**Background**

A marine diamond company runs one mining ship off a desert coast. It needs an unmanned tracked mining vehicle that crawls on the seabed at 90 to 150 m, sucks up the gravel and pumps it through a hose to the ship. Two vehicles take turns: one works while the other is refitted. A day without gravel costs more than most spare parts.

**Goals**

- Deliver 9,000 m³/h of slurry with up to 2,500 t/h of solids. Openings at the mouth stay under 200 mm.
- Clear a lane 18 m wide from one standing place, and start at the top of a gravel face 5 m high.
- Lift 5 t of gravel and boulders hanging at the mouth, and stand 196 kN upward at its tip.
- Turn on the spot. Average ground pressure under water stays below 180 kPa.
- Turn to a heading while hanging in a current of 0.5 m/s.
- After a power cut, falling gravel must not block the pump.
- Worn slurry parts and the largest machinery come out without cutting structure.
- Price below 20 million euros, with almost nothing for special tooling.

**Constraints**

- 286 t in air, lifted at one point by a 400 t shackle.
- Deck cradle: 25 m long with the mouth on the deck straight ahead, 8.5 m wide, 9 m high to the hose joint.
- The ship's hose has a 650 mm bore and a 1,180 mm flange with 32 M24 bolts on a 1,110 mm circle.
- One 90 mm umbilical brings 6.6 kV, up to 3 MW, and optical fibres. Electrics are sealed to IP68 at full depth.
- One vehicle a year, from a heavy steel fabrication yard. It can't pay for casting patterns, and no machine tool it has can take the finished frame.

The designer's answer:

**What the gravel asks for**

I start with the stream. 2,500 t/h of stone at 2.65 t/m³ is 943 m³/h, about a tenth of the flow, so the slurry weighs some 1,195 kg/m³. A pump on the ship would have to suck it up. At 150 m the extra weight over sea water alone is 170 × 9.81 × 150 = 2.5 bar, and the atmosphere gives only 1. The pump therefore goes on the vehicle. In a 650 mm bore, 2.5 m³/s runs at 7.5 m/s. At 65 m of head the stream takes 2.5 × 1,195 × 9.81 × 65 = 1.9 MW, so I buy an underwater pump with a 2.4 MW oil-filled motor. That needs 79% from the pump at full solids, which is tight.

The lane sets the reach. A fixed mouth would make the whole vehicle shuffle sideways for every pass, so I put the mouth on a slewing boom. At 45° each way an 18 m lane needs 12.4 m of reach. At 55° each way 11.83 m is enough: the mouth's outer corner gets 9.9 m to each side. I take the wider swing and the shorter boom, which also helps in the cradle.

**Standing and turning on gravel**

My piece-by-piece mass estimate is 308 t, above the limit, so I size the ground contact for that. In water it weighs about 308 × 0.87 × 9.81 = 2,630 kN. Two tracks with 22 shoes each on the ground, 270 mm long and 1,350 mm wide, give 16.0 m² and 164 kPa. Shoes 1,000 mm wide would give 221 kPa and fail.

For a turn on the spot I assume a friction of 0.8. The ground resists with 2,630 × 6.16 / 4 × 0.8 = 3.2 MN m. Over a gauge of 5.7 m that is 568 kN per chain, and rolling resistance brings it to about 700. Each final drive gives 550 kN m on a pitch radius of 0.718 m, or 766 kN. Its 500 cm³ motor at 250 bar makes 1.99 kN m, times 330 is 656 before losses. In reverse at the 590 kN m peak the idler feels twice the chain's pull, 1,640 kN, so the tensioner is set to 1,750.

The sprocket is a wear part. Its ground bore sits on the hub's pilot, and 32 M30 bolts at 390 kN grip its bare face: 32 × 390 × 0.42 × 0.2 = 1,050 kN m.

**Moving the boom without open gears**

A slewing ring would need a flat machined seat, which this yard can't cut on the finished frame, and its teeth would run in grit. Instead the turret hangs between two 200 mm kingpins, 3.7 m apart. Two 320 mm cylinders work on cranks of 560 mm. At centre they give 1.9 MN m. At 55° their levers shrink to 381 and 226 mm, and the pair still has 0.98 MN m to bring the boom back, about 80 kN at the mouth.

Two more 320 mm cylinders lift the boom. Their worst lever is 1.21 m, with the boom fully up: 2 × 2.01 MN × 1.21 = 4.9 MN m. Boom, front section and 5 t at full stretch need about 2. If the mouth hooks a ledge at full pressure, they reach 6.3 MN m at their best lever of 1.57 m. About the slew axis that is 6.8 MN m, which over 3.7 m pulls the upper kingpin with 1.8 MN. Its post, a 356 × 50 mm tube, then sees 1.8 MN × 271 mm on 3,245 cm³, or 150 MPa.

Two 180 mm cylinders pitch the front section. The 196 kN tip load makes 865 kN m about the tip pins, and they hold 1,196 at their worst lever of 0.94 m. The boom's sides are 70 mm plate with windows. Beside the long window in the nose half, that load gives up to about 80 MPa, with the boom level.

**A 750 mm hose past the joints**

A cross pin at the boom's heel would run through the suction hose. I split it into two short pins, each in its own fork, which leaves 1,003 mm between the inner lugs. The hose doesn't lie on the pivots, so its path changes length as the boom moves. Pipe swivels would put large turning seals in gravel. I choose a driven telescopic pipe for each hose, with 700 mm of stroke at the heel and 560 at the tip, flushed by jet water.

The nozzle's sides, roof, front and grille and the straight slurry pipes are 450 HB wear steel. Four bolts hold the boom pipe's flange, so the pipe can be turned by quarters as it wears. Grille bars, runners and jet bar leave openings of 180 × 162 mm. On a stop, a spring-closed valve above the pump sends the falling gravel down a duct through the hull to the bed.

**Plate, tube and no patterns**

At one vehicle a year a casting would carry its whole pattern, so the structure is S355: plate cut by flame or plasma, and sawn, mitred or coped tube. The hull is a flat box 740 mm deep on two cross beams. Each track is bolted to two pads, which stand on ledges of its frame, so the bolts carry no weight while the vehicle stands on the bed. Bosses are turned, welded in and bored in line. Pins are 42CrMo4, hardened and chromed; the kingpins, heel pins and tip pins run in phosphor bronze. Three pin sizes, 200, 140 and 90 mm, serve the pivots of turret, boom, front section and their cylinders.

Since nothing can be faced after welding, alignment moves to assembly. Pump and motor stand on adjustable chocks, with 6 mm of room each way. Shims take up the pivots' errors, and dowel holes are reamed through both pieces once these are bolted.

The tube frame over the machinery does four jobs: it guards, it carries the ship's hose, it holds the upper kingpin, and it takes the vehicle's weight in a lift. The lifting eye stands on a girder across its rear columns. With its cheeks it is 170 mm thick round a 190 mm bore, so 308 t bears at 94 MPa.

**Lines, assembly and service**

The umbilical comes down beside the hose to an oil-filled box, with separate cores for the dredge motor, two 250 kW hydraulic units and the 75 kW jet pump. Two dry cans hold the controls. Hoses and cables pass the slew axis one above another, at 48 mm centres, with a free bend between a clamp on the deck and one on the turret.

The hull comes first, then tracks, slew cylinders, pump and motor. With these lined up and piped, the guard frame comes down over them, then the roof. Turret, boom, front section and nozzle follow, and the ship's hose is last. The roof unbolts to lift the motor out. The pump's impeller and liners draw out forward.

**Against the brief**

- Mass: missed. The 308 t excludes oil, hoses and cables, so more than 22 t must come off before any lift. The plates of hull, tracks and boom and the guard's tubes have to be recalculated thinner. Closed track frames would bring up some 5 t of water as well, so each has six 80 mm drain holes in its floor. The two cross beams still hold back 2.0 m³ each, and the hull's cells between them another 2.0 m³. That is some 6 t more in a lift, so the beams' low ends and these cells' floors need drain holes too.
- Cradle: met, at 22.6 m of 25 in length, 7.71 m of 8.5 in width and 7.82 m of 9 in height.
- Lane: met, 19.8 m for 18. Face: met, the tip reaches about 6.2 m for 5.
- Mouth openings: met, 180 mm against 200.
- 5 t lift and 196 kN: met at both ends of travel by the cylinders. Against the 196 kN the luff pair holds 2 × 1.23 × 1.21 = 3.0 MN m, and at most 0.196 × 12.3 = 2.4 is asked. The pitch pair pulls with 0.75 MN m, of which the 5 t takes 0.22. Fatigue of the boom's welds and window corners has still to be worked out.
- Flow and solids: to be tested, because of the pump's efficiency. The 65 m of head must also be checked against the hose's friction and the rise to the ship's deck.
- Ground pressure: met on average, 164 kPa of 180, which only some 338 t would reach. The centre of gravity lies about 1.1 m ahead of the contact's middle, so the front shoes see about double.
- Turning on the spot: to be tested, since 766 kN leaves only 9% over an estimate that rests on assumed friction. Heading while hanging: two thrusters, each on a lever of 4.2 m, to be tested once their moment is worked out against the current's.
- Power: to be tested. With everything at full load the rated outputs alone would add up to 3.0 MW, with nothing left for losses, so an interlock between the ship's breakers, which the buyer has yet to agree to, must keep one hydraulic unit off while the dredge motor runs. That slows the boom, but 2,400 + 250 + 75 = 2,725 kW leaves 275 kW for losses, lamps and controls. With 25 kW of it for the transformer, the motors together need an efficiency of 2,725 / 2,975 = 92%.
- Gravel after a power cut: the valve opens without power; to be tested. IP68 at depth: to be tested.
- Hose, umbilical and shackle interfaces: met, with 32 M24 bolts on 1,110 mm, 110 mm ways for the 90 mm cable, and an eye for a pin under 190 mm and a jaw over 170. Lift: the eye's 94 MPa is for a steady pull, so girder, column feet and track bolts need a sum for swell. Service without cutting: met for the slurry pipes, the pump's wear parts and the dredge motor. The two neck pipes at the nozzle's coupling and the dump trunk in the hull are welded in, and would have to be cut out when worn, so they have wear liners 12 mm thick. The necks' liners are held by their rims between the hubs, and draw out through the opened coupling. Their bore of 578 mm speeds the stream up to 9.5 m/s, which costs about 0.6 m of the pump's head. The trunk's liner starts below the duct's end, hangs on four bolts and drops out under the hull.
- Price: not costed. Quotes, with the gear for boring in line, have to be added up against the 20 million euros. Stock plate and tube, shared pin sizes and bought drives serve it.

Two weak spots remain. The heel telescope must never be driven alone: drawn in with the boom raised, it would tear off the hose. The tip's would do the same with the front section pitched down. On deck that could strike a fitter, so the controller moves telescopes and joints only together, and relief valves on the telescopes' ports cap their pull. These have to be set below the hoses' tested strength, which a pull test must first give. The kingpin bushes see about 90 MPa when the mouth is hooked, and depend on their grease. The maker must confirm the bronze for that pressure, or the bushes must be longer.

To the buyer: the model that follows doesn't yet have the thinner plates and tubes, nor the drain holes in cross beams and hull. The excess weight, the missing setting of the telescopes' relief valves and the sums still open above hold up its release.

design.py (build123d, millimetres) builds the pieces and their assembly, and ends with product, the parts list, where each made piece names the folder of its shop programs. Part 1 of 7:

FILE: design.py
"""Twin-track seabed diamond crawler, some 308 t where 286 t are allowed, at full size.

x runs across the machine, y aft and z up; the slew axis is the z axis. On the turret and the front section u runs
forward from the slew axis. On the boom s runs along its top edge from the heel pins, and n square to it.
"""
import math
from collections import namedtuple

from build123d import *


# ---- Pose ----
SLEW = -15
BOOM_SLOPE = 30  # of the boom's top edge
SLEW_LIMIT = 55  # each way from straight ahead
LUFF_RANGE = (-12, 43)
PITCH_RANGE = (-37, 22)

# ---- Joining ----
DRILL_POINT = 118
GAP = 0.2  # fit-up for welding; a cut hole is dressed to the measured tube or boss that it takes
COPE_FLATS = 48  # the trepanning head leaves slight flats round a cope, which its weld fills
BEVEL, ROOT_FACE = 30, 4  # plates are spliced by a double-V weld of full penetration, ground flush
EDGE_BREAK = 0.5  # ground onto the cut edges that stand free, before blasting
DOWEL = (40, 100)  # its hole is drilled and reamed through both pieces once they are bolted together
CLEAR = {4: 4.5, 8: 9, 16: 17.5, 20: 22, 24: 26, 30: 33, 36: 39}  # clearance holes, ISO 273 medium
FOOT, HEAVY_FOOT = 30, 70  # thickness under an M24 and under an M36 bolt

# ---- Pivots: pins with keeper plates, in welded bosses and bronze bushes ----
Pivot = namedtuple("Pivot", "name pin bush boss keeper circle")
LARGE = Pivot("Large", pin=200, bush=230, boss=295, keeper=290, circle=248)
MEDIUM = Pivot("Medium", pin=140, bush=164, boss=230, keeper=225, circle=186)
SMALL = Pivot("Small", pin=90, bush=None, boss=None, keeper=170, circle=132)
BOSS_L, BUSH_FLANGE, KEEPER_T = 100, 8, 20
SHIM_T, END_PLAY, SEAL_ROOM, GREASE_GROOVE = 10, 0.5, 16, (12, 2.5)
BOSS_GAP = BUSH_FLANGE + SHIM_T + END_PLAY
PIN_PLAY, BUSH_PRESS, LEAD_IN = 0.25, 0.1, 1  # pressing takes up to 0.1 of the play
PIN_TAP_DEPTH = 32
KINGPIN_L, HEEL_PIN_L, TIP_PIN_L, LUFF_PIN_L, SLEW_PIN_L = 570, 305, 3 * BOSS_L + 2 * BOSS_GAP, 370, 390
KINGPIN_GREASE, HEEL_GREASE = 500, TIP_PIN_L / 2  # the cross hole lies this far under the keeper
GREASE_TAP, GREASE_PITCH, GREASE_TAP_DEPTH, GREASE_CROSS = 42, 2, 30, 8
PITCH_BASE_PIN_L, PITCH_ROD_PIN_L, STUB_PIN_L = 565, 700, 200

# ---- Tracks ----
TRACK_X = 2850
PITCH, LINKS, GROUND_LINKS, GROUND_FRONT = 280, 76, 22, 2200
SHOE_W, SHOE_L, SHOE_T, GROUSER = 1350, 270, 35, 130
LINK_FOOT, LINK_RAIL = 75, 85  # from the pins to the shoe and to the rail face
LINK_IN, LINK_OUT, CHAIN_BUSH, CHAIN_PIN = 65, 165, 90, 56
LINK_SEAT, LINK_WEB = 20, 70  # from either pin to the end of the shoe's seat, and to the link's solid middle
SHOE_BOLT, SHOE_BOLTS = (30, 80), [(along, across) for along in (100, 180) for across in (-115, 115)]  # from a link's first pin
TEETH, SPROCKET_T, SPROCKET_TIP = 16, 100, 750
PITCH_R = PITCH / 2 / math.sin(math.pi / TEETH)
SPROCKET = (9500, 1400)
IDLER_Z, IDLER_FLANGE = 1330, 650
IDLER_R = PITCH_R * math.cos(math.pi / TEETH) - LINK_RAIL - GAP
ROLLER_R, ROLLER_FOOT, ROLLER_SHAFT = 160, 210, 100
ROLLER_BOLTS = [(a, b) for a in (-115, 115) for b in (-256, 256)]
PIN_Z = GROUSER + LINK_FOOT
ROLLER_Z = PIN_Z + LINK_RAIL + ROLLER_R
TRACK_MID = GROUND_FRONT + GROUND_LINKS * PITCH / 2
BOGIES, BOGIE_HALF, GUARD_R, GUARD_X = (850, 2540), 400, 230, 400  # each way from the middle
CARRIER = 2150  # each way from the middle
FRAME_IN, FRAME_OUTER_T, FRAME_INNER_T, FRAME_TOP, FRAME_SEAM = 500, 40, 60, 1770, 4180
SOLE_L, SOLE_T, LID_L, LID_T, LID_Z = 3560, 50, 3280, 40, 1675
SOLE_Z = ROLLER_Z + ROLLER_FOOT
FLOOR_DRAIN_D, FLOOR_DRAINS = 80, [(700, 0), (1000, 0), (2540, 0)]  # between the rollers; each closed cell of the frame has at least one
FRAME_LOW = SOLE_Z + SOLE_T
CARRIER_Z = LID_Z + LID_T + ROLLER_FOOT
FRAME_NOSE, FRAME_TAIL, DRIVE_SEAT_R, HUB_WINDOW = (1150, 1320, 450), (9600, 1330, 440), 640, 400
BULKHEADS, BULKHEAD_T, THRUST_BULKHEAD_T = (3340, 4400, 6100, 7400, 8480), 30, 100
RIBS, RIB_D, RIB_Z = (4180, 6680), 60, (1000, 1380)
UPPER_RIB, LOWER_RIB, RIB_CLIPS = (1600, 9200), (3150, 7850), (1700, 2750, 5430, 8050, 9100)
SLIDE_H, SLIDE_W, SLIDE_FRONT, SLIDE_BACK, SLIDE_PLAY, YOKE_T = 360, 120, 170, 720, 6, 180
TAKE_UP, RECOIL = 80, 120  # how far the adjuster can push the idler on as the chain wears, and give way to a stone
STOP = (170, 340, 60)  # the idler's stop: length, height, thickness
STOP_BOLTS, STOP_PINS = [(-40, -60), (-40, 60)], [(-100, z) for z in (-110, 0, 110)]  # from its rear face
GUIDE, GUIDE_LEAD, ADJUSTER_TAIL = (1000, 60, 60), 80, 200
DRIVE_PILOT, DRIVE_CIRCLE, DRIVE_FLANGE_D, HUB_D, HUB_CIRCLE, HUB_FLANGE_D, PILOT_PLAY = 950, 1080, 1180, 740, 840, 930, 2
DRIVE_HOLES, DRIVE_DOWELS = 32, 8  # holes in each flange; in the spindle's, dowels centre it and carry its torque, and the other holes take bolts
HUB_BOLT, HUB_PLAY = (30, 150), 0.3  # the hub's pilot centres the sprocket, and bolts of grade 10.9 at 390 kN each grip its bare face
DRIVE_BOX, DRIVE_WALL_T, DRIVE_HOUSING_D = 260, 40, 1219  # the box that backs the drive's seat
DRIVE_RATIO = 330

# ---- Chassis: a flat welded box on two cross beams ----
HULL_X, HULL_FRONT, HULL_SEAM, HULL_REAR, WING_FRONT, WING_IN = 2030, 1480, 5565, 9650, 460, 1600
DECK_SEAM = 5200  # staggered, so that no four seams meet
BELLY_Z, BELLY_T, DECK_Z, DECK_T, DECK_X = 2160, 50, 2900, 40, 3000
WEB_T, END_T = 40, 60
WEB_LOW, WEB_HIGH = BELLY_Z + BELLY_T, DECK_Z - DECK_T
BEAMS, BEAM_HALF, BEAM_LOW, BEAM_ARCH = (3400, 7400), 450, 800, 1400
BEAM_END = TRACK_X - FRAME_IN - FRAME_INNER_T - END_T
BEAM_FLANGE = [(-BEAM_END, 850), (-1700, 850), (-900, 1450), (900, 1450), (1700, 850), (BEAM_END, 850)]
BEAM_FLANGE_T, BEAM_FLANGE_R = 25, 100
PAD_HALF, PAD_LOW, PAD_HIGH, LEDGE = 700, 780, 1760, 60
PAD_BOLTS = [(y, z) for y in (-590, 590) for z in range(880, 1700, 195)]
DIAPHRAGMS = sorted([beam + side * BEAM_HALF for beam in BEAMS for side in (-1, 1)] + [HULL_SEAM])
OUTRIGGERS = (1600, *DIAPHRAGMS, 9300)
TENON, DIAPHRAGM_TENONS, KEEL_TENONS = (300, 20), (300, 780, 1300, 1660), (600, 1700, 2650, 3250)  # length and height; places along each plate
TONGUE_T, TONGUE_R, TONGUE_HALF, TONGUE_RIB_X, TONGUE_RIB_LOW = 150, 350, 1150, 470, 1700
HOSE_WAY, CABLE_WAY, HATCH, GROMMET_L, GROMMET_WALL = 300, 110, 400, 40, 9
TRACK_HOSE_WAY, SLEW_HOSE_WAY, THRUSTER_AT = (1550, 9380), (1400, 1710), (900, 9050, 1600)
THRUSTER_TOE = 50  # each blows aft and across, out of the open stern: one alone turns the hanging machine, on a lever of 4.2 m
ANODE_COLUMNS, ANODE_ROWS, ANODE_BOLTS = range(-1750, 1751, 500), (2300, 4350, 5100, 5950, 6600), [(0, -240), (0, 240)]
HATCH_BOLTS = [(-260, 0), (260, 0)]
BAY_DRAIN = (1400, 1800)  # in the floor of the slew cylinders' bay

# ---- Guard frame ----
GUARD_D, GUARD_WALL, GUARD_Y = 610, 30, 660
RAIL_D, RAIL_WALL, RAIL_X, RAIL_LOW, RAIL_HIGH, RAIL_SEAM, REAR_Y = 508, 30, 3300, 2870, 5990, 6200, 10050
SPINE_X, SPINE_T, SPINE_LOW, ROOF_Z = 500, 60, 5700, 6100
GUARD_PATH = [(2200, 110, RAIL_LOW), (3550, GUARD_Y, RAIL_LOW), (3550, GUARD_Y, 5320), (1430, GUARD_Y, 6370), (SPINE_X + SPINE_T, GUARD_Y, 6370)]
RING_PATH = [(RAIL_X, RAIL_SEAM, RAIL_HIGH), (RAIL_X, 2700, RAIL_HIGH), (2200, 1450, RAIL_HIGH), (SPINE_X + SPINE_T, 1450, RAIL_HIGH)]
ELBOW_R, BAR_D, BAR_WALL, OUTLET = 508, 457, 20, 340  # ASME B16.9 short radius; OUTLET from the rail's centre line
ELBOW_GORES = 11
BAR_INSET = ELBOW_R * (1 - math.sqrt(0.5))
POST_D, POST_WALL, POSTS, COLLAR_Z = 324, 20, (3050, 5850), 3750
STRUT_D, STRUT_WALL, PAD_T = 219, 12, 20
DIAGONAL_LOW, DIAGONAL_HIGH, THIN_POST_X = (3410, 810, 3575), (3220, 2600, 5855), 1900
THIN_POST_SAWN, RAIL_END_Y = 280, (720, 1900)  # the post's sawn end from the guard's centre line; the rail's coped length
ROOF_TUBES, ROOF_BAR, ROOF_CLIP_X = (3300, 3950), 6900, 2050
ROOF_PIPE_D, ROOF_PIPE_X, ROOF_PIPE_Z, ROOF_PIPE, CONDUIT_D, CONDUIT_WALL, CONDUIT_X = 168, 750, 6290, (4450, 9980), 76, 5, 1450
HOOP_D, HOOP_WALL, HOOP_RISE, HOOP_SADDLE_X, HOOP_COLLAR_X = 660, 20, 0.21, 350, 820
HOOP_PLAN = [(2100, ROOF_BAR), (2100, 9350), (1780, 10060), (1050, 10380)]
HOOP_RIBS, RAIL_COLLAR_Y, CONDUIT_CLIPS = (250, 550), 1990, (3700, 5900, 8100)
COLUMN, COLUMN_WALL, COLUMNS, COLUMN_CAP = 400, 30, ((760, 1950), (1480, 4775)), 40
COLUMN_CORNERS = [(a, b) for a in (-265, 265) for b in (-265, 265)]
COLUMN_BOLTS = (COLUMN_CORNERS, COLUMN_CORNERS + [p for a in (-265, 265) for b in (-88, 88) for p in ((a, b), (b, a))])  # the rear pair carries the machine when it is lifted
STAY_TOP, STAY_FOOT, STAY_BOLTS = 5400, (COLUMNS[1][0], BEAMS[1] - BEAM_HALF), [(x, y) for x in (-170, 170) for y in (-330, -130, 130, 330)]
GIRDER_T, GIRDER_LOW, EYE_Z, EYE_R, EYE_BORE, EYE_CHEEK_T = 90, 4900, 6390, 260, 190, 40
GIRDER_Y = COLUMNS[1][1] - COLUMN / 2  # its rear face
ROOF_PAD, ROOF_PAD_BOLTS = (1650, 150), [(x, y) for x in (-950, -120, 120, 950) for y in (-100, 100)]
ROOF_FLANGE_D, ROOF_FLANGE_BOLTS, ROOF_FLANGE_CIRCLE = 400, 8, 320
BRACKET_Z, BRACKET_T, BRACKET_R = (6100, 6430), 60, 300
RAIL_LUGS, RAIL_LUG_X, RAIL_LUG_BOLTS = (1670, 4400, 5900, 7500), 2930, [(0, -140), (0, 140)]
HANDRAIL_D, HANDRAIL_WALL, HANDRAIL_L, HANDRAIL_H, KNEE_RAILS, HANDRAIL_R, HANDRAIL_AT = 48, 5, 2580, 1680, (1470, 1030), 150, (3200, 8040)
SHELF_T, SHELF_Z, COMPENSATOR_X, COMPENSATORS = 40, 3155, 3270, (4650, 5230)
SQUARE_BOLTS = [(a, b) for a in (-175, 175) for b in (-175, 175)]
SMALL_BOLTS = [(a, b) for a in (-140, 140) for b in (-140, 140)]
LAMP_X, LAMP_BOLTS = 1270, [(-130, 0), (130, 0)]

# ---- Riser socket and slurry line ----
RISER_Y, RISER_D, RISER_TOP = 3200, 1020, 9400
SOCKET_D, SOCKET_WALL, SOCKET_TOP, SOCKET_RING_Z, SOCKET_BASE_T = 1219, 25, 7740, 7220, 40
SOCKET_BASE_D, SOCKET_RING_D, SOCKET_FLANGE_D, SOCKET_FLANGE_T, GUSSETS, GUSSET_T = 2500, 1760, 1640, 50, 8, 30
BORE, PIPE_D, HOSE_D = 650, 680, 750
FLANGE_D, FLANGE_T, FLANGE_CIRCLE, FLANGE_BOLTS, HOSE_END_L = 880, 40, 800, 16, 200
RISER_FLANGE_D, RISER_CIRCLE, RISER_BOLTS = 1180, 1110, 32
GASKET_T, RISER_GASKET_T, SQUEEZED = 4, 8, 0.8
PIPE_PLAY = 4  # a side, round the wear pipes, which draw out
DUMP_H, DUMP_R, DUMP_ACTUATOR = 1050, 372, (-410, 90, 140, 750)  # actuator: x, diameter, foot, top
DUMP_PORT, DUMP_PAD, DUMP_PAD_BOLTS = (400, 400), (600, 560), [(x, z) for x in (-255, 255) for z in (-235, 235)]  # the side outlet: aft of the valve's axis and over its foot
DUCT_D, DUCT_WALL, DUCT_HEAD_Y, DUCT_KNEE_Z, DUCT_DIP = 508, 12, 3920, 4740, 150  # the dump duct, and how far it dips into its trunk
TRUNK_D, TRUNK_WALL, TRUNK_AT, TRUNK_LIP = 559, 10, (1030, 4170), 40  # through deck and belly
LINER_WALL, LINER_RIM = 12, (638, 12)  # of the wear liners in trunk and necks; diameter and thickness of the rim that holds a neck's liner
TRUNK_LINER_FLANGE, TRUNK_LINER_BOLTS = (380, 290), [(x, y) for x in (-330, 330) for y in (-120, 120)]  # half its length and width, which clears the front cross beam
BELLOWS_L, BELLOWS_WALL, BELLOWS_LINING, BELLOWS_ARCH, SOCKET_WAY = 300, 20, 10, 40, 1020  # the dump valve lifts out through the way in the socket's flange
SUNK_SCREW, SUNK_HEAD = (20, 70), 44.8  # ISO 10642
INLET_END_Y, INLET_STAND_Y, INLET_BOLTS = 1400, 1860, [(x, y) for x in (-330, 330) for y in (-75, 75)]
GAUGE_Y, GAUGE_L = 2250, 110  # the slurry's pressure sensors
RELIEF_L, RELIEF_PORT = 240, (90, 160)
# A telescopic pipe feeds each suction hose, which keeps its length. Two cylinders on the barrel drive its sleeve; turn is where the first lies, and flush how far from it the flush port
Slip = namedtuple("Slip", "base stroke out nose turn flush")
HEEL_SLIP, TIP_SLIP = Slip(150, 700, 405, 60, -22.5, -90), Slip(70, 560, 280, 140, 180, 30)
HEEL_LAW = (10.7, -0.11, -0.083, 0.00033)  # the heel sleeve's set-point in mm: for a degree of luff, its square, the square of the slew, and that times the luff
TIP_LAW = (-9.9, -0.08)  # the tip sleeve's: for a degree of pitch and its square
SLIP_R, SLIP_CHAMBER_R, SLIP_CONE, SLIP_GUIDE, SLIP_GLAND = 372, 345, 60, 600, 100
SLIP_RAM_BORE, SLIP_RAM_ROD, SLIP_RAM_D, SLIP_RAM_CIRCLE, SLIP_PISTON = 63, 40, 76, 816, 60
SLIP_VALVE, SLIP_VALVE_TURN, SLIP_BLOCK, SLIP_PORT_STEP = (500, 700), -45, (90, 60), 28  # the valve's place along the barrel and from the first cylinder; width and height
FLUSH_RING, FLUSH_BLOCK_L, FLUTES, FLUTE_D = (150, 30, 6), 80, 12, 8  # the ring groove: from the mouth, width, depth
SLIP_SOCKET, SOCKET_PLAY, SOCKET_SEAL, SOCKET_SQUEEZE = 90, 6, (22, 25, 60), 4.5  # the seal's groove: over the pipe, from, to
PACKING, PACKING_SQUEEZE, HEEL_FLANGE_FLAT = (16, 48), 2.5, 345  # the packing's groove, deep and wide
UMBILICAL_D, UMBILICAL_AT = 90, (665, 275)  # from the riser's axis

# ---- Machinery on the deck ----
PUMP_Z, PUMP_INLET, PUMP_OUTLET, IMPELLER_D, PUMP_SHAFT = 4200, 650, 1220, 1600, 260
CONE_D, CONE_L, CONE_TAPER = 240, 330, 10  # the shaft ends of pump and motor, 1:10 to DIN 1448
KEY, KEY_FLOOR = (50, 28, 280), 96  # DIN 6885; its underside from the shaft's axis
COUPLING_L, COUPLING_D, COUPLING_FLANGE_T, COUPLING_CIRCLE, COUPLING_BOLTS = 400, 720, 45, 630, 16  # each half
COUPLING_RECESS, COUPLING_PILOT = 300, (480, 8, 0.1)  # the pilot between the halves: diameter, depth and play
DRAW_PLATE_D, DRAW_PLATE_T, DRAW_CIRCLE, DRAW_TAP_DEPTH, DRAW_UP = 280, 40, 125, 65, 5  # DRAW_UP: the room left at both ends of a seated hub
CONE_TIP = COUPLING_L - CONE_L  # from the coupling's middle
DRAW_SEAT = CONE_TIP - DRAW_UP
COUPLING_Y, MOTOR_Y, MOTOR_L, MOTOR_D = 5500, 5950, 3100, 1900
PUMP_BOLTS = [(x, y) for x in (-1000, 1000) for y in (-320, 320)] + [(x, y) for x in (-600, 600) for y in (850, 1650)]
MOTOR_BOLTS = [(x, y) for x in (-1080, 1080) for y in (450, 1150, 1950, 2650)]
CHOCK_D, CHOCK_H, FOOT_HOLE, FOOT_WASHER = 140, 50, 48, (80, 38, 12)  # each foot is set 6 mm either way, in height by its chock and sideways in its hole; washer DIN 6340
JACK_BLOCK, JACK_GAP, JACK_SCREW = (160, 130, 50), 30, (24, 100)  # the block's width, height and thickness
BOX_BOLTS = [(x, y) for x in (-420, 420) for y in (-300, 300)]
SKID_BOLTS = [(x, y) for x in (-400, 400) for y in (-700, 700)]
VALVE_PACKS, POWER_UNIT_AT, JET_SET_AT = ((1950, 2300), (2380, 8720)), (2250, 6950), (-2400, 5150)
TERMINATION_AT, TRANSFORMER_AT, GREASE_AT = (2400, 3650), (-2400, 3650), (2400, 5200)
DECK_EARTH, DECK_LUG_T, POD_EARTH, POD_LUG_T = (2450, 3000), 6, (35, -90), 1
GLAND_H = 40  # each gland below: x and y on its lid, and its cable's diameter
TERMINATION_GLANDS = {"umbilical": (0, 0, UMBILICAL_D), "dredge motor": (-100, 220, 70), "left power unit": (150, 220, 45), "right power unit": (-240, 150, 45), "jet pump": (-240, 50, 35),
                      "6.6 kV": (-240, -50, 30), "230 V": (-240, -150, 25), "right pod": (-240, -250, 20), "left pod": (200, -220, 20), "earth": (50, -220, 16)}
TRANSFORMER_GLANDS = {"6.6 kV": (230, 100, 30), "230 V": (230, -100, 25), "right lamp": (0, -200, 16), "left lamp": (0, -100, 16), "rear lamp": (0, 200, 16)}
PACK_GLANDS = {"luff": (-150, -150, 12), "pitch": (-70, -150, 12), "accumulator": (0, -150, 20), "return": (290, -150, 20), "pod": (200, 50, 20)}
PACK_SIDE_GLANDS, PACK_SIDE_Z = {"slew": (-1, -150, 12), "track": (-1, 180, 12), "pod": (1, 0, 20)}, 400  # side, y and diameter
LINK_YS, LINK_ROWS = (40, 150), {"supply": (150, 60), "slew": (270, 40), "luff": (530, 40), "pitch": (640, 28)}  # the pairs of hoses between the forward packs: height and diameter
TANK_D, TANK_WALL, TANK_L, TANK_HEAD, TANK_SKIRT, TANK_AT, TANK_SADDLE = 1300, 15, 1100, 306, 50, (2380, 8720, 4600), 480
HEAD_BANDS = 6  # in a tank head's knuckle, and as many in its crown
TANK_TAPS = {"bleed": (0, 0), "fill": (180, 0), "compensator 1": (135, 150), "compensator 2": (135, -150), "track": (225, 150), "thruster": (225, -150)}  # degrees outward from the crown, and y
TANK_TAP, TANK_TAP_PITCH, TANK_TAP_HOLE = 42, 2, 32  # ISO 6149
SUCTION_D, RETURN_D, TANK_PORT_L = 110, 60, 40
TANK_BOLTS = [(x, y) for x in (-450, 450) for y in (-70, 70)]
POD_AT, POD_Z, POD_D, POD_BORE, POD_L, POD_CAP, POD_SPIGOT = (2780, 2500), 4100, 290, 240, 560, 30, 25
POD_SEAT_T = 20
POD_CIRCLE, POD_SCREWS, POD_SEAT_CIRCLE, POD_PLUG_CIRCLE = 266, 8, 180, 160
POD_PLUGS = ("aft pack", "slurry", "power", "depth", "boom", "telescope", "forward pack", "altimeter")  # round the lid, from outboard by aft
ALTIMETER_AT, ALTIMETER_H, ALTIMETER_BOLTS = (1780, 1150), 130, [(-110, 0), (110, 0)]
O_RING_BORE, O_RING_CORD, O_RING_GROOVE, O_RING_AT = 232, 5, 6, 13
BOARD, BOARD_T, STANDOFF = 150, 1.6, 40
BOARD_HOLES = [(x, y) for x in (-65, 65) for y in (-65, 65)]
SUPPLY_HOLES = [(-62, 0), (62, 0)]

# ---- Turret; sizes are to the inside of its skin ----
TURRET_V, TURRET_WIDE, TURRET_T = 1000, 1290, 30
TURRET_FRONT, TURRET_BEVEL, TURRET_NAPE, TURRET_BACK = 700, 480, -200, -380
TURRET_TOP, TURRET_SHOULDER, TURRET_KINK, TURRET_LOW = 5710, 5060, 4060, 2450
TURRET_PLATE_T, SILL_Z, WINDOW_TOP, KING_POST_D = 60, 2780, 5290, 356
TURRET_CEILING = TURRET_TOP + TURRET_T - TURRET_PLATE_T  # the roof is thicker than the skin
POST_TOP = BRACKET_Z[0] + (BRACKET_T - BOSS_L) / 2 - BOSS_GAP
PAD_EYE_V, PAD_EYE_US = 940, (-90, 590)
FLANK_BOSS = (110, 50)  # outside and bore
HEEL = (900, 4700)
CHEEK_V, CHEEK_T, LUG_T, HEEL_LUG_R = 699, 80, 60, 190
THROAT, THROAT_Z = (-120, 4280, 460), (3700, 4860)  # u, z and radius: cheeks and back are cut away here, where the suction hose swings at full slew
FOOT_WEBS, LINTEL_WEBS, GREASE_BLOCK_U, GREASE_BLOCK_H, GREASE_BLOCK_BOLTS = (160, 580), (240, 600), 350, 90, [(-100, 0), (100, 0)]
FACE_GREASE_WAY, CHEEK_GREASE_WAY = (880, HEEL[1], 16), (130, 2930, 16)
CRANK_R, SLEW_ANCHOR, SLEW_Z = 560, (750, 2620), 2585
LUFF_BASE, LUFF_EYE, LUFF_V, LUFF_LUG = (430, 3200), (3200, -700), 385, 135

# ---- Boom ----
BOOM_V, BOOM_T, BOOM_TOP, BOOM_SEAM, BOOM_DECK_T = 595, 70, 460, 3900, 70
BOOM_KEEL = ((1300, -1000), (7700, -775))
TIP, TIP_R, PITCH_BASE = (7846, -550), 200, (6253, 620)
BOOM_DECK, BOOM_PLATFORM, BOOM_NOSE = (-40, 640), (2780, 3745), (6080, 6500)
THRUST_PLATES, THRUST_PLATE_L, PITCH_FRAMES, PITCH_FRAME_T, NOSE_FLOOR_N, NOSE_FLOOR_END = (-540, -860), 660, (6090, 6370), 100, -750, 7700
THRUST_PLATE_T, NOSE_FLOOR_T = 40, 60
BOOM_WINDOWS = ([(1420, -330, 130), (2480, -380, 140), (2900, -230, 120), (2050, 50, 140), (1420, 60, 130)],
                [(4690, -600), (6230, -490), (6240, 145), (4700, 145)], [(6590, -470), (7230, -530), (7420, -350), (6610, 120)])
BRACE_W, BRACE_T, KEEL_BRACE_T, BRACE_R = 60, 100, 60, 60  # an arm's width, the braces' depths, and the radius in their crotches
KEEL_BRACE_N, TOE, FLOOR_TOE_R = -780, 10, 250  # a toe ends this high, and is ground out into the side
BOOM_PIPE_N, LUFF_FRAME, NOSE_FRAME = -130, 3480, 6300
BOOM_FRAME = LUFF_FRAME + LUG_T + THRUST_PLATE_L
BOOM_PIPE = (LUFF_FRAME - SLIP_SOCKET + 10, BOOM_FRAME + FOOT + FLANGE_T)
NOSE_WAY = (0, -190, 912)  # the hose swings in it, and the line's flanges and cylinders pass it
ACCUMULATOR_AT, ACCUMULATOR_V = (1190, -190), 520
ACCUMULATOR_PORT = (ACCUMULATOR_AT[0] + 550, ACCUMULATOR_AT[1] + 70)
SONAR_AT, BEACON_AT = (-340, 3150), (330, 3050)
PITCH_V, PITCH_LUG = 225, 95
BOOM_HOSE_WAY = (450, 250, 220)  # through the luff frame
JET_HOSE_N = 205

# ---- Front section and nozzle; sizes are to the inside of the plates ----
FRONT_T, FRONT_PLATE_T, FRONT_FRAME_T, FRONT_LOW, FRONT_AXIS = 25, 40, 70, 120, 520
FRONT_REAR, FRONT_NOSE = (7810, 606, 1126), (9580, 390, 890)  # u, half width, top
PITCH_EYE = (8850, 1220)
FRONT_BULKHEAD_U, COLLAR_U, COLLAR_D, COLLAR_W, SHOULDER_D, SHOULDER_T = 9000, 9900, 800, 300, 720, 45
SHOULDER_L, SHOULDER_TAPER = 190, 15  # each butt-weld hub of the coupling, and the slope of its shoulder's back
FIN_VS, FIN_US, FIN_H = (-220, 0, 220), (9320, 9570), 50
FRONT_RIM_W, NECK_RING_D = 50, 740
CUFF_D, CUFF_EARS, CUFF_BOLTS = 770, (445, 232), [(a * x, b * y) for x, y in ((413, 70), (370, 200)) for a in (-1, 1) for b in (-1, 1)]
FRONT_SLEEVE_WALL, FRONT_DRAIN, ROOF_SCALLOP = 16, (8880, 70), (7720, 760)  # u and diameter
COLLAR_PLAY, COLLAR_SPLIT, COLLAR_LUG, WELD_ROOM = 2, 4, (450, 90, 170), 10  # radial play; half the gap between the halves; a lug's reach, half width and height
COLLAR_BOLTS = [(x, y) for x in (-410, 410) for y in (-45, 45)]
NECK_WALL, NOZZLE_BACK_T = 35, 60
SHOULDER_KEYS, SHOULDER_KEY_W, SHOULDER_KEY_T = 6, 50, 10
NOZZLE_V, NOZZLE_LOW, NOZZLE_REAR, NOZZLE_TIP = 345, 170, (10270, 880), (11830, 440)  # u, top
NOZZLE_LAP = 2  # roof and front lie so far over the sides' edges, under their corner welds
TOOTH_COUNT, TOOTH_PITCH, TOOTH_Z = 8, 210, 30
JET_V, JET_BORE, JET_HOSE_D, JET_TAIL_L, GRILLE_VS = 300, 45, 63, 110, (-90, 90)
JET_BAR_D, JET_BAR_WALL, JET_BAR_R, JET_BAR_END = 76, 14, 160, 11785
JET_COUNT, JET_FIRST, JET_WAY = 14, 10375, (-JET_V, 838, 70)
JET_PIPE_D, JET_PIPE_WALL, JET_PIPE_R, JET_PIPE_U = 60, 8, 120, 10170

# ---- Anodes on the moving links, and the lugs of the straps that bond each link to the next ----
LINTEL_ANODES, KEEL_ANODE, NOSE_ANODE = (-345, -555), (150, -3870), (450, -6950)
DECK_BOND, SILL_BOND, LINTEL_BOND, BOOM_BOND, NOSE_BOND, FRONT_BOND = (80, 1640), (-72, 330), (380, -330), (380, -100), (410, -7350), (520, 800)

# ---- Cleats and hose clamps: each line (x, height, diameter) runs through along y ----
Clamp = namedtuple("Clamp", "lines bolts")
ARM_L, ARM_CLEAT, CLEAT_H, CLEAT_BOLTS, STAND_BOLTS = 770, 500, 90, [(-220, 0), (220, 0)], [(0, -90), (0, 90)]
CROSS_CLEATS, CROSS_Z, MOTOR_ARMS = (-1280, -430, 430, 1280), 5420, (600, 1100)
CROSS_LANES = {"jet pump": 140, "right power unit": 85, "6.6 kV": 30, "230 V": -20, "right pod": -70}
DUMP_LANE, SIDE_LANE = -120, 60
LANE_AT, LANE_LOW, LANE_STEP, LANE_V, TURRET_CLAMP_Y = (900, 1565), 3090, 48, 45, 230
LANES = {"grease": 12, "luff out": 40, "luff in": 40, "luff": 12, "jet": JET_HOSE_D, "accumulator": 20, "return": 20, "telescope": 12, "pitch": 12, "flush": 28, "pitch out": 28, "pitch in": 28, "boom": 16}
LANE_Z = {name: LANE_LOW + k * LANE_STEP for k, name in enumerate(LANES)}  # the lines that pass the slew axis, one above the other under the suction hose
BUNDLE = {"jet": (0, JET_HOSE_N - BOOM_HOSE_WAY[1]), "accumulator": (60, -45), "return": (-60, -45), "flush": (-55, 30), "pitch": (60, 0), "telescope": (-80, -5), "pitch out": (-22, 35), "pitch in": (22, 35),
          "boom": (0, 70), "grease": (65, 45)}  # where each lies in the boom's hose way
BUNDLE_V, BUNDLE_Z = 500, 3630
MAIN_CLAMPS, SIDE_CLAMPS, LINK_CLAMP_X = ((1950, 3120), (1950, 4160), (1700, 5950), (1700, 7490)), ((2870, 6300), (2870, 7130)), 330
CLAMPS = {
    "Cross cleat": Clamp([*[(x, CLEAT_H, TERMINATION_GLANDS[name][2]) for name, x in CROSS_LANES.items()], (DUMP_LANE, CLEAT_H, 16)], CLEAT_BOLTS),
    "Motor cleat": Clamp([(0, CLEAT_H, 70)], CLEAT_BOLTS),
    "Left cleat": Clamp([(-SIDE_LANE, CLEAT_H, 70), (SIDE_LANE, CLEAT_H, 45)], CLEAT_BOLTS),
    "Right cleat": Clamp([(-SIDE_LANE, CLEAT_H, 35), (SIDE_LANE, CLEAT_H, 45)], CLEAT_BOLTS),
    "Main clamp": Clamp([(0, 300, 60), (0, 560, 60)], STAND_BOLTS),
    "Side clamp": Clamp([(-80, 280, 16), (-80, 360, 16), (-20, 365, 50), (60, 365, 50), (80, 90, 20)], STAND_BOLTS),
    "Link clamp": Clamp([(y - sum(LINK_YS) / 2, z, d) for y in LINK_YS for z, d in LINK_ROWS.values()], [(-160, 0), (160, 0)]),
    "Lane clamp": Clamp([(0, LANE_Z[lane] - DECK_Z, d) for lane, d in LANES.items()], STAND_BOLTS),
    "Turret clamp": Clamp([(v, LANE_Z[lane] - SILL_Z, d) for v in (-LANE_V, LANE_V) for lane, d in LANES.items()], [(-150, 0), (150, 0)])}

# ---- Cylinders: neck runs from a pin to the shoulder behind it, closed from pin to pin; bearing is the outer ring in each eye, ISO 12240-1 series E ----
Ram = namedtuple("Ram", "bore rod tube pin eye width neck base piston stroke gland closed bearing")
SLEW_RAM = Ram(320, 180, 380, MEDIUM.pin, 300, 180, 190, 70, 160, 920, 170, 2195, (210, 70))
LUFF_RAM = Ram(320, 200, 380, LARGE.pin, 380, 160, 280, 80, 200, 1420, 220, 2640, (290, 100))
PITCH_RAM = Ram(180, 110, 220, SMALL.pin, 180, 120, 115, 40, 100, 1340, 100, 1820, (130, 50))
PITCH_BAND = (300, 60)  # the ring behind its gland: from the barrel's mouth, and width

# ==== Geometry that is worked out ====
X, Y, Z = Vector(1, 0, 0), Vector(0, 1, 0), Vector(0, 0, 1)
MIN = (Align.CENTER, Align.CENTER, Align.MIN)
MAX = (Align.CENTER, Align.CENTER, Align.MAX)
TURRET = Rot(0, 0, SLEW)
BOOM = TURRET * Pos(0, -HEEL[0], HEEL[1]) * Rot(BOOM_SLOPE, 0, 0)
TIP_U, TIP_Z = (lambda p: (HEEL[0] - p.Y, HEEL[1] + p.Z))(Vector(0, -TIP[0], TIP[1]).rotate(Axis.X, BOOM_SLOPE))


def on_circle(count, circle, start=0.5):
    """Even places on a bolt circle; start is in steps from the x axis."""
    turns = [2 * math.pi * (k + start) / count for k in range(count)]
    return [(circle / 2 * math.cos(t), circle / 2 * math.sin(t)) for t in turns]


def flange_holes(circle):
    """The places of a drive flange's bolts, and those of its dowels."""
    places, step = on_circle(DRIVE_HOLES, circle, 0), DRIVE_HOLES // DRIVE_DOWELS
    return [p for k, p in enumerate(places) if k % step], places[::step]


def shifted(points, x, y):
    return [(a + x, b + y) for a, b in points]


def sized(points, d):
    return [(x, y, d) for x, y in points]


def between(a, b, x):
    """The height at x of the line through a and b."""
    return a[1] + (b[1] - a[1]) * (x - a[0]) / (b[0] - a[0])


def symmetric(half):
    """A closed outline from its half on the +x side."""
    return [*half, *[(-p[0], *p[1:]) for p in reversed(half)]]


def tangents(circles):
    """For circles (x, y, r) taken anticlockwise: the direction of the outward normal of each tangent to the next."""
    return [math.atan2(b[1] - a[1], b[0] - a[0]) - math.acos((a[2] - b[2]) / math.dist(a[:2], b[:2])) for a, b in zip(circles, circles[1:] + circles[:1])]


def rim(circle, turn):
    return circle[0] + circle[2] * math.cos(turn), circle[1] + circle[2] * math.sin(turn)


def chain_pins(idler_y):
    """The chain's pins (y, z) from the front of the ground run, and by how much the last link is too long."""
    top = ROLLER_R + LINK_RAIL + 4
    wheels = [(GROUND_FRONT, PIN_Z, 0), (GROUND_FRONT + GROUND_LINKS * PITCH, PIN_Z, 0), (*SPROCKET, PITCH_R),
              (TRACK_MID + CARRIER, CARRIER_Z, top), (TRACK_MID - CARRIER, CARRIER_Z, top), (idler_y, IDLER_Z, PITCH_R)]
    turns = tangents(wheels)
    path = [rim(w, turns[k - 1] + (turns[k] - turns[k - 1]) % math.tau * i / 200) for k, w in enumerate(wheels) for i in range(201 if w[2] else 1)]
    pins = [path[0]]
    for a, b in zip(path, path[1:] + path[:1]):
        while len(pins) < LINKS and math.dist(pins[-1], b) >= PITCH:
            way = [(q - p) / math.dist(a, b) for p, q in zip(a, b)]
            along = sum((p - q) * w for p, q, w in zip(pins[-1], a, way))
            reach = along + math.sqrt(along ** 2 + PITCH ** 2 - math.dist(pins[-1], a) ** 2)
            pins.append((a[0] + reach * way[0], a[1] + reach * way[1]))
    return pins, math.dist(pins[-1], pins[0]) - PITCH


IDLER_Y = FRAME_NOSE[0]
for _ in range(12):  # the adjuster takes up the chain's slack
    CHAIN_PINS, slack = chain_pins(IDLER_Y)
    IDLER_Y += slack / 2
LINK_PLACES = [Pos(*a, 0) * Rot(0, 0, math.degrees(math.atan2(b[1] - a[1], b[0] - a[0]))) for a, b in zip(CHAIN_PINS, CHAIN_PINS[1:] + CHAIN_PINS[:1])]
MESHED_PIN = max(CHAIN_PINS)
SPROCKET_TURN = math.degrees(math.atan2(MESHED_PIN[1] - SPROCKET[1], MESHED_PIN[0] - SPROCKET[0]))

Tube = namedtuple("Tube", "d wall length start end place")  # start and end: mitre and bevel in degrees
Facet = namedtuple("Facet", "corners thick place")
Flat = namedtuple("Flat", "place thick")  # a plate's place; its twin on the other side is the same plate turned over


def tube_run(d, wall, path, first=None, last=None):
    """Mitred tubes along a path; first and last are the normals of its end faces, if these aren't square."""
    points = [Vector(p) for p in path]
    ways = [(b - a).normalized() for a, b in zip(points, points[1:])]
    faces = [first or ways[0], *[a + b for a, b in zip(ways, ways[1:])], last or ways[-1]]
    tubes = []
    for k, way in enumerate(ways):
        leans = [f - way * f.dot(way) for f in (faces[k + 1], faces[k], X, Y)]
        plane = Plane(points[k], x_dir=next(v for v in leans if v.length > 1e-6), z_dir=way)
        cuts = [tuple(round(-math.degrees(math.atan(f.dot(a) / f.dot(way))), 4) for a in (plane.x_dir, plane.y_dir)) for f in faces[k:k + 2]]
        tubes.append(Tube(d, wall, (points[k + 1] - points[k]).length, *cuts, Location(plane)))
    return tubes


def straight(d, wall, a, b):
    return tube_run(d, wall, [a, b])[0]


def facet(corners, thick, outward):
    """One plate of a faceted shell, from its inner corners (across, forward, up). The seams are open corner welds."""
    points = [Vector(v, -u, z) for v, u, z in corners]
    normal = (points[1] - points[0]).cross(points[2] - points[1]).normalized()
    plane = Plane(points[0], x_dir=points[1] - points[0], z_dir=normal if normal.dot(outward) > 0 else -normal)
    return Facet([tuple(plane.to_local_coords(p))[:2] for p in points], thick, Flat(Location(plane), thick))


def turret_half(z):
    return between((TURRET_LOW, TURRET_V), (TURRET_KINK, TURRET_WIDE), z)


def front_half(u):
    return between(FRONT_REAR, FRONT_NOSE, u)


def front_top(u):
    return between(FRONT_REAR[::2], FRONT_NOSE[::2], u)


GUARD_FOOT, GUARD_POST, GUARD_SLOPE, GUARD_TOP = tube_run(GUARD_D, GUARD_WALL, GUARD_PATH)
TOP_RAIL, RING_CORNER, RING_FRONT = tube_run(RAIL_D, RAIL_WALL, RING_PATH)
RAIL_END = straight(RAIL_D, RAIL_WALL, *[(RAIL_X, y, RAIL_LOW) for y in RAIL_END_Y])
BOTTOM_RAIL = straight(RAIL_D, RAIL_WALL, (RAIL_X, RAIL_END_Y[1], RAIL_LOW), (RAIL_X, RAIL_SEAM, RAIL_LOW))
REAR_RAIL = straight(RAIL_D, RAIL_WALL, (RAIL_X, RAIL_SEAM, RAIL_LOW), (RAIL_X, REAR_Y - ELBOW_R, RAIL_LOW))
REAR_POST = straight(RAIL_D, RAIL_WALL, (RAIL_X, REAR_Y, RAIL_LOW + ELBOW_R), (RAIL_X, REAR_Y, RAIL_HIGH - ELBOW_R))
BAR_Y, BAR_LOW, BAR_HIGH = REAR_Y - BAR_INSET, RAIL_LOW + BAR_INSET, RAIL_HIGH - BAR_INSET
REAR_BAR = straight(BAR_D, BAR_WALL, (OUTLET - RAIL_X, BAR_Y, BAR_LOW), (RAIL_X - OUTLET, BAR_Y, BAR_LOW))
SIDE_POST = straight(POST_D, POST_WALL, (RAIL_X, 0, RAIL_LOW + OUTLET), (RAIL_X, 0, RAIL_HIGH - OUTLET))
DIAGONAL, = tube_run(STRUT_D, STRUT_WALL, [DIAGONAL_LOW, DIAGONAL_HIGH], Y, Z)
SLOPE_UP = Y.cross(Vector(GUARD_PATH[3]) - Vector(GUARD_PATH[2])).normalized()
THIN_POST_TOP = Vector(THIN_POST_X, GUARD_Y, between(GUARD_PATH[2][::2], GUARD_PATH[3][::2], THIN_POST_X) - THIN_POST_SAWN / SLOPE_UP.Z)
THIN_POST, = tube_run(STRUT_D, STRUT_WALL, [(THIN_POST_X, GUARD_Y, DECK_Z + FOOT), THIN_POST_TOP], last=SLOPE_UP)
ROOF_TUBE = straight(STRUT_D, STRUT_WALL, (SPINE_X + SPINE_T, 0, RAIL_HIGH), (RAIL_X - OUTLET, 0, RAIL_HIGH))
ROOF_JOINT = RAIL_X - OUTLET - FOOT
ROOF_CROSS_TUBE = straight(STRUT_D, STRUT_WALL, (FOOT - ROOF_JOINT, ROOF_BAR, RAIL_HIGH), (ROOF_JOINT - FOOT, ROOF_BAR, RAIL_HIGH))
STAY, = tube_run(STRUT_D, STRUT_WALL, [(STAY_FOOT[0], GIRDER_Y + COLUMN, STAY_TOP), (*STAY_FOOT, DECK_Z + HEAVY_FOOT)], Y, -Z)
ROOF_SEATS = ((COLUMNS[1][1], ROOF_Z + SHELF_T), (BAR_Y, BAR_HIGH + BAR_D / 2 + SHELF_T))  # y and z of the pads that the roof is bolted to
ROOF_RUNNER = straight(ROOF_PIPE_D, 10, *[(ROOF_PIPE_X, y, ROOF_PIPE_Z) for y in ROOF_PIPE])
CONDUIT = straight(CONDUIT_D, CONDUIT_WALL, *[(CONDUIT_X, y, ROOF_PIPE_Z) for y in ROOF_PIPE])
HOOP_PATH = [(x, y, RAIL_HIGH + HOOP_RISE * (y - ROOF_BAR)) for x, y in symmetric(HOOP_PLAN)]
HOOP_LEG, HOOP_KNEE, HOOP_CORNER, HOOP_TOP = tube_run(HOOP_D, HOOP_WALL, HOOP_PATH)[:4]
COPES = {  # the tubes that each branch is coped to: diameter, and from where to where the cutter runs
    "Rail end": [(GUARD_D, Vector(GUARD_PATH[1]) + Z * RAIL_D, GUARD_PATH[1]), (GUARD_D, *[(GUARD_FOOT.place * Pos(0, 0, GUARD_FOOT.length + run)).position for run in (-RAIL_D, RAIL_D / 2)])],
    "Diagonal": [(GUARD_D, *[(*GUARD_PATH[1][:2], DIAGONAL_LOW[2] + run) for run in (450, -250)]), (RAIL_D, *[(RING_CORNER.place * Pos(0, 0, run)).position for run in (-100, 450)])],
    "Thin post": [(GUARD_D, *[THIN_POST_TOP + SLOPE_UP * THIN_POST_SAWN + SLOPE_UP.cross(Y) * run for run in (-200, 200)])],
    "Hoop leg": [(STRUT_D, *[(HOOP_PLAN[0][0] + run, ROOF_BAR, RAIL_HIGH) for run in (-HOOP_D / 2, HOOP_D / 2 + 10)])]}
SOCKET = straight(SOCKET_D, SOCKET_WALL, (0, RISER_Y, ROOF_Z + SOCKET_BASE_T), (0, RISER_Y, SOCKET_TOP))
SHROUD = straight(RAIL_D, RAIL_WALL, (0, 0, BRACKET_Z[0] + BRACKET_T), (0, 0, BRACKET_Z[1]))
KING_POST = straight(KING_POST_D, 50, (0, 0, WINDOW_TOP - DECK_T), (0, 0, POST_TOP - BOSS_L))
KING_POST_HOLE = (0, 0, KING_POST_D + 2 * GAP)
RIB_X = TRACK_X + FRAME_IN + FRAME_OUTER_T + RIB_D / 2
UPPER_TRACK_RIB = straight(RIB_D, None, (RIB_X, UPPER_RIB[0], RIB_Z[1]), (RIB_X, sum(UPPER_RIB) / 2, RIB_Z[1]))
LOWER_TRACK_RIB, = tube_run(RIB_D, None, [(RIB_X, y, RIB_Z[0]) for y in LOWER_RIB], Y - X, Y + X)
DRIVE_HOUSING = straight(DRIVE_HOUSING_D, 30, *[(TRACK_X - FRAME_IN + x, *SPROCKET) for x in (0, DRIVE_BOX)])
TANK_SHELL = straight(TANK_D, TANK_WALL, (0, -TANK_L / 2, 0), (0, TANK_L / 2, 0))
POD_STAND = straight(114, 10, (0, 0, DECK_Z + FOOT), (0, 0, POD_Z - POD_SEAT_T))
PIPE_WALL = (PIPE_D - BORE) / 2
RISER_Z = SOCKET_TOP + SOCKET_FLANGE_T + FOOT
RISER_END_Z = RISER_Z + RISER_GASKET_T * SQUEEZED
DUMP_Z = PUMP_Z + PUMP_OUTLET + GASKET_T * SQUEEZED
SPOOL_Z = DUMP_Z + DUMP_H + GASKET_T * SQUEEZED
BELLOWS_Z = RISER_Z - FOOT - GASKET_T * SQUEEZED - BELLOWS_L
SPOOL_TOP = BELLOWS_Z - GASKET_T * SQUEEZED
DISCHARGE_PIPE = straight(PIPE_D, PIPE_WALL, (0, RISER_Y, SPOOL_Z), (0, RISER_Y, SPOOL_TOP))
DUCT_MOUTH = (0, RISER_Y + DUMP_PORT[0], DUMP_Z + DUMP_PORT[1])
DUCT_HEAD, DUCT_SLOPE, DUCT_LEG = tube_run(DUCT_D, DUCT_WALL, [DUCT_MOUTH, (0, DUCT_HEAD_Y, DUCT_MOUTH[2]), (*TRUNK_AT, DUCT_KNEE_Z), (*TRUNK_AT, DECK_Z + TRUNK_LIP - DUCT_DIP)])
TRUNK = straight(TRUNK_D, TRUNK_WALL, (*TRUNK_AT, BELLY_Z - TRUNK_LIP), (*TRUNK_AT, DECK_Z + TRUNK_LIP))
TRUNK_LINER = straight(TRUNK_D - 2 * (TRUNK_WALL + PIPE_PLAY), LINER_WALL, (*TRUNK_AT, BELLY_Z - 2 * TRUNK_LIP), (*TRUNK_AT, DECK_Z + TRUNK_LIP - DUCT_DIP - 20))
INLET_PIPE = straight(PIPE_D, PIPE_WALL, (0, RISER_Y - PUMP_INLET - GASKET_T * SQUEEZED, PUMP_Z), (0, INLET_END_Y, PUMP_Z))
INLET_TAP = Plane(INLET_PIPE.place).to_local_coords(Vector(0, GAUGE_Y, PUMP_Z + PIPE_D / 2))
BOOM_SPOOL = straight(PIPE_D, PIPE_WALL, *[(0, -s, BOOM_PIPE_N) for s in BOOM_PIPE])
NECK = straight(PIPE_D, NECK_WALL, (0, -COLLAR_U - SHOULDER_L, FRONT_AXIS), (0, -NOZZLE_REAR[0], FRONT_AXIS))
NECK_REACH = SHOULDER_L + NECK.length
FRONT_SPOOL = straight(PIPE_D, PIPE_WALL, (0, PAD_T - FRONT_BULKHEAD_U, FRONT_AXIS), (0, NECK_REACH - COLLAR_U, FRONT_AXIS))
FRONT_SLEEVE = straight(PIPE_D + 2 * (PIPE_PLAY + FRONT_SLEEVE_WALL), FRONT_SLEEVE_WALL, (0, -FRONT_BULKHEAD_U - FRONT_PLATE_T, FRONT_AXIS), (0, -FRONT_NOSE[0], FRONT_AXIS))
JET_BAR_Z, JET_FEED_U = NOZZLE_LOW + JET_BAR_D / 2, NOZZLE_REAR[0] + JET_PIPE_R
JET_BAR = [(side * JET_V, -u, JET_BAR_Z) for side, u in ((-1, NOZZLE_REAR[0]), (-1, JET_BAR_END), (1, JET_BAR_END), (1, NOZZLE_REAR[0]))]
JET_PIPE = [(-JET_V, -u, z) for u, z in ((JET_PIPE_U, JET_WAY[1]), (JET_FEED_U, JET_WAY[1]), (JET_FEED_U, JET_BAR_Z + JET_TAIL_L))]
JET_US = [JET_FIRST + k * TOOTH_PITCH / 2 for k in range(JET_COUNT)]

JETS = [((-1) ** k * (JET_V - JET_BAR_R + math.sqrt(JET_BAR_R ** 2 - max(0, u + JET_BAR_R - JET_BAR_END) ** 2)), -u) for k, u in enumerate(JET_US)]

CROWN, SHOULDER, KINK = (TURRET_V, TURRET_FRONT, TURRET_TOP), (TURRET_WIDE, TURRET_BEVEL, TURRET_SHOULDER), (TURRET_WIDE, TURRET_BEVEL, TURRET_KINK)
CHIN, NAPE, BLADE = (TURRET_V, TURRET_FRONT, TURRET_LOW), (TURRET_V, TURRET_NAPE, TURRET_TOP), (TURRET_WIDE, TURRET_BACK, TURRET_SHOULDER)
HIP, SKIRT_NOTCH = (TURRET_WIDE, TURRET_BACK, TURRET_KINK), -60
TURRET_SHOULDER_PLATE = facet([CROWN, SHOULDER, BLADE, NAPE], TURRET_T, X)
TURRET_FLANK = facet([SHOULDER, KINK, HIP, BLADE], TURRET_T, X)
FLANK_MIDDLE = [a / 2 for a in TURRET_FLANK.corners[2]]
TURRET_SKIRT = facet([HIP, KINK, CHIN, (TURRET_V, SKIRT_NOTCH, TURRET_LOW), (turret_half(SILL_Z), SKIRT_NOTCH, SILL_Z), (turret_half(SILL_Z), TURRET_BACK, SILL_Z)], TURRET_T, X)
TURRET_BEVEL_PLATE = facet([CROWN, CHIN, KINK, SHOULDER], TURRET_T, X)
TURRET_NAPE_PLATE = facet(symmetric([NAPE, BLADE])[1:] + [NAPE], TURRET_T, Y)
FRONT_CORNERS = [(FRONT_REAR[1], FRONT_REAR[0], FRONT_LOW), (FRONT_NOSE[1], FRONT_NOSE[0], FRONT_LOW), (FRONT_NOSE[1], FRONT_NOSE[0], FRONT_NOSE[2]), (FRONT_REAR[1], FRONT_REAR[0], FRONT_REAR[2])]
FRONT_SIDE = facet(FRONT_CORNERS, FRONT_T, X)
FRONT_ROOF = facet(symmetric(FRONT_CORNERS[2:])[1:] + [FRONT_CORNERS[2]], FRONT_T, Z)
FRONT_FLOOR = facet(symmetric(FRONT_CORNERS[:2])[1:] + [FRONT_CORNERS[0]], FRONT_T, -Z)
NOZZLE_ROOF = facet(symmetric([(NOZZLE_V + NOZZLE_LAP, *end) for end in (NOZZLE_REAR, NOZZLE_TIP)]), FRONT_T, Z)
TOOTH_US = [NOZZLE_TIP[0] - 40 - k * TOOTH_PITCH for k in range(TOOTH_COUNT)]


# ==== Features that many pieces share ====
def outline(corners, radius=0):
    """A polygon, with its corners rounded if a radius is given."""
    turn = sum(a[0] * b[1] - a[1] * b[0] for a, b in zip(corners, corners[1:] + corners[:1]))
    with BuildSketch() as sketch:
        Polygon(*(corners if turn > 0 else corners[::-1]), align=None)
        if radius:
            fillet(sketch.vertices(), radius)
    return sketch.sketch


def oblong(x0, x1, y0, y1, radius=0):
    return outline([(x0, y0), (x1, y0), (x1, y1), (x0, y1)], radius)


def square(side, radius=20):
    return oblong(-side / 2, side / 2, -side / 2, side / 2, radius)


def wrap(circles):
    """The outline that runs anticlockwise round corners (x, y) and circles (x, y, r)."""
    circles = [(*c, 0)[:3] for c in circles]
    turns = tangents(circles)
    with BuildSketch() as sketch:
        with BuildLine():
            for k, circle in enumerate(circles):
                if circle[2]:
                    half = turns[k - 1] + (turns[k] - turns[k - 1]) % math.tau / 2
                    ThreePointArc(rim(circle, turns[k - 1]), rim(circle, half), rim(circle, turns[k]))
                Line(rim(circle, turns[k]), rim(circles[(k + 1) % len(circles)], turns[k]))
        make_face()
    return sketch.sketch


def disc(d):
    with BuildSketch() as sketch:
        Circle(d / 2)
    return sketch.sketch


def plate(shape, thick, holes=(), windows=(), splice=None, broken=False, slots=()):
    """A flat plate on z = 0, with round holes (x, y, d) and windows. splice (X or Y, place) is the edge that is bevelled for a butt weld.

    broken chamfers outline and windows; slots are filled by welds, and stay square."""
    with BuildPart() as part:
        with BuildSketch():
            add(shape)
            for window in windows:
                add(window, mode=Mode.SUBTRACT)
            for d in {hole[2] for hole in holes}:
                with Locations([hole[:2] for hole in holes if hole[2] == d]):
                    Circle(d / 2, mode=Mode.SUBTRACT)
        extrude(amount=thick)
        if broken:
            rims = [wire for face in part.faces().filter_by(Plane.XY) for wire in (face.outer_wire(), *face.inner_wires().filter_by(lambda wire: len(wire.edges()) > 1))]
            chamfer([edge for wire in rims for edge in wire.edges()], EDGE_BREAK)
        if slots:
            with BuildSketch():
                add(slots)
            extrude(amount=thick, mode=Mode.SUBTRACT)
        if splice:
            way, at = splice
            deep = (thick - ROOT_FACE) / 2
            wide = deep * math.tan(math.radians(BEVEL))
            with BuildSketch(Plane(way * at, x_dir=way, z_dir=way.cross(Z))):
                add([outline([(-wide, face), (wide, face), (0, root)]) for face, root in ((0, deep), (thick, thick - deep))])
            extrude(amount=HULL_REAR, both=True, mode=Mode.SUBTRACT)
    return part.part


def ring(outer, inner, thick, holes=(), broken=False):
    return plate(disc(outer), thick, [(0, 0, inner), *holes], broken=broken)


def broken_along(blank, corners):
    """A shell plate with its free edges broken, from corner to corner; the other edges lie in weld seams."""
    middles = [((xa + xb) / 2, (ya + yb) / 2) for (xa, ya), (xb, yb) in zip(corners, corners[1:])]
    with BuildPart() as part:
        add(blank)
        chamfer([edge for edge in part.edges() if any(math.dist(tuple(edge @ 0.5)[:2], middle) < 0.01 for middle in middles)], EDGE_BREAK)
    return part.part


def broken_outside(blank, outward=Z):
    """A shell plate with the edges of its outer face broken; the inner ones are the roots of its welds."""
    with BuildPart() as part:
        add(blank)
        chamfer([edge for edge in part.edges().group_by(Axis((0, 0, 0), outward))[-1] if not edge.is_closed], EDGE_BREAK)
    return part.part


def skin(one):
    return plate(outline(one.corners), one.thick)


def tube(one):
    """A sawn tube along z; without a wall, a round bar."""
    with BuildPart() as part:
        with BuildSketch(Plane.XY.offset(-2 * one.d)):
            Circle(one.d / 2)
            if one.wall:
                Circle(one.d / 2 - one.wall, mode=Mode.SUBTRACT)
        extrude(amount=one.length + 4 * one.d)
        for z, cut, keep in ((0, one.start, Keep.TOP), (one.length, one.end, Keep.BOTTOM)):
            split(bisect_by=Plane((0, 0, z), z_dir=(*[-math.tan(math.radians(a)) for a in cut], 1)), keep=keep)
    return part.part


def cope_cuts(one, name):
    """Diameter, start and end of each of a branch's copes, in its own frame."""
    return [(math.ceil(10 * d / math.cos(math.pi / COPE_FLATS)) / 10, *[Plane(one.place).to_local_coords(Vector(p)) for p in ends]) for d, *ends in COPES[name]]


def coped(one, name):
    with BuildPart() as part:
        add(tube(one))
        for d, start, end in cope_cuts(one, name):
            with BuildSketch(Plane(end, z_dir=start - end)):
                RegularPolygon(d / 2, COPE_FLATS)
            extrude(amount=(start - end).length, mode=Mode.SUBTRACT)
    return part.part


def other_hand(shape):
    with BuildPart() as part:
        add(mirror(shape, about=Plane.XZ, mode=Mode.PRIVATE))
    return part.part


def clip(d, drop, thick):
    """A U that straddles a tube at the origin; its legs reach to x = -drop."""
    legs = lambda r, end: wrap([(end, -r), (0, 0, r), (end, r)])
    return plate(legs(d / 2 + thick, -drop), thick, windows=[legs(d / 2 + GAP, -drop - 10)])


def box_section(length):
    with BuildPart() as part:
        with BuildSketch():
            RectangleRounded(COLUMN, COLUMN, 2 * COLUMN_WALL)
            RectangleRounded(COLUMN - 2 * COLUMN_WALL, COLUMN - 2 * COLUMN_WALL, COLUMN_WALL, mode=Mode.SUBTRACT)
        extrude(amount=length)
    return part.part


def turned(profile):
    """A body of revolution about z from its half section (r, z)."""
    with BuildPart() as part:
        with BuildSketch(Plane.XZ):
            add(outline(profile))
        revolve(axis=Axis.Z)
    return part.part


def sleeve(outer, inner, z0, z1):
    return turned([(inner / 2, z0), (outer / 2, z0), (outer / 2, z1), (inner / 2, z1)])


def rod(d, a, b):
    """A round bar from a to b, to add to a bought unit or cut from it."""
    return Solid.make_cylinder(d / 2, (Vector(b) - Vector(a)).length, Plane(a, z_dir=Vector(b) - Vector(a)))


def block(x0, x1, y0, y1, z0, z1):
    return Solid.make_box(x1 - x0, y1 - y0, z1 - z0, Plane((x0, y0, z0)))


def bolt_holes(points, d, z0, z1):
    return [rod(d, (x, y, z0), (x, y, z1)) for x, y in points]


def base(points, margin=50, thick=FOOT, bolt=24):
    """The drilled foot plate of a bought unit."""
    xs, ys = zip(*points)
    return plate(oblong(min(xs) - margin, max(xs) + margin, min(ys) - margin, max(ys) + margin, margin / 2), thick, sized(points, CLEAR[bolt]))


# ==== Pivots ====
def pin_screws(size):
    return on_circle(4, size.circle)


def keeper_screws(size):
    return on_circle(2, size.pin / 2, 0)


def boss_profile(size, bore):
    r, outer = bore / 2, size.boss / 2
    return [(r + LEAD_IN, 0), (outer - 2, 0), (outer, -2), (outer, 2 - BOSS_L), (outer - 2, -BOSS_L), (r + LEAD_IN, -BOSS_L), (r, LEAD_IN - BOSS_L), (r, -LEAD_IN)]


def bush_flange(size):
    return size.boss - 2 * SEAL_ROOM


def bush_profile(size):
    """It stands out of its boss at both ends, to seat the seals; the groove spreads the grease."""
    r, outer, flange, end = size.pin / 2, (size.bush + BUSH_PRESS) / 2, bush_flange(size) / 2, -BOSS_L - BUSH_FLANGE
    low, high, floor = (-BOSS_L - GREASE_GROOVE[0]) / 2, (GREASE_GROOVE[0] - BOSS_L) / 2, r + GREASE_GROOVE[1]
    return [(r + LEAD_IN, BUSH_FLANGE), (flange, BUSH_FLANGE), (flange, 0), (outer, 0), (outer, end + 3), (outer - LEAD_IN, end),
            (r + LEAD_IN, end), (r, end + LEAD_IN), (r, low), (floor, low), (floor, high), (r, high), (r, BUSH_FLANGE - LEAD_IN)]
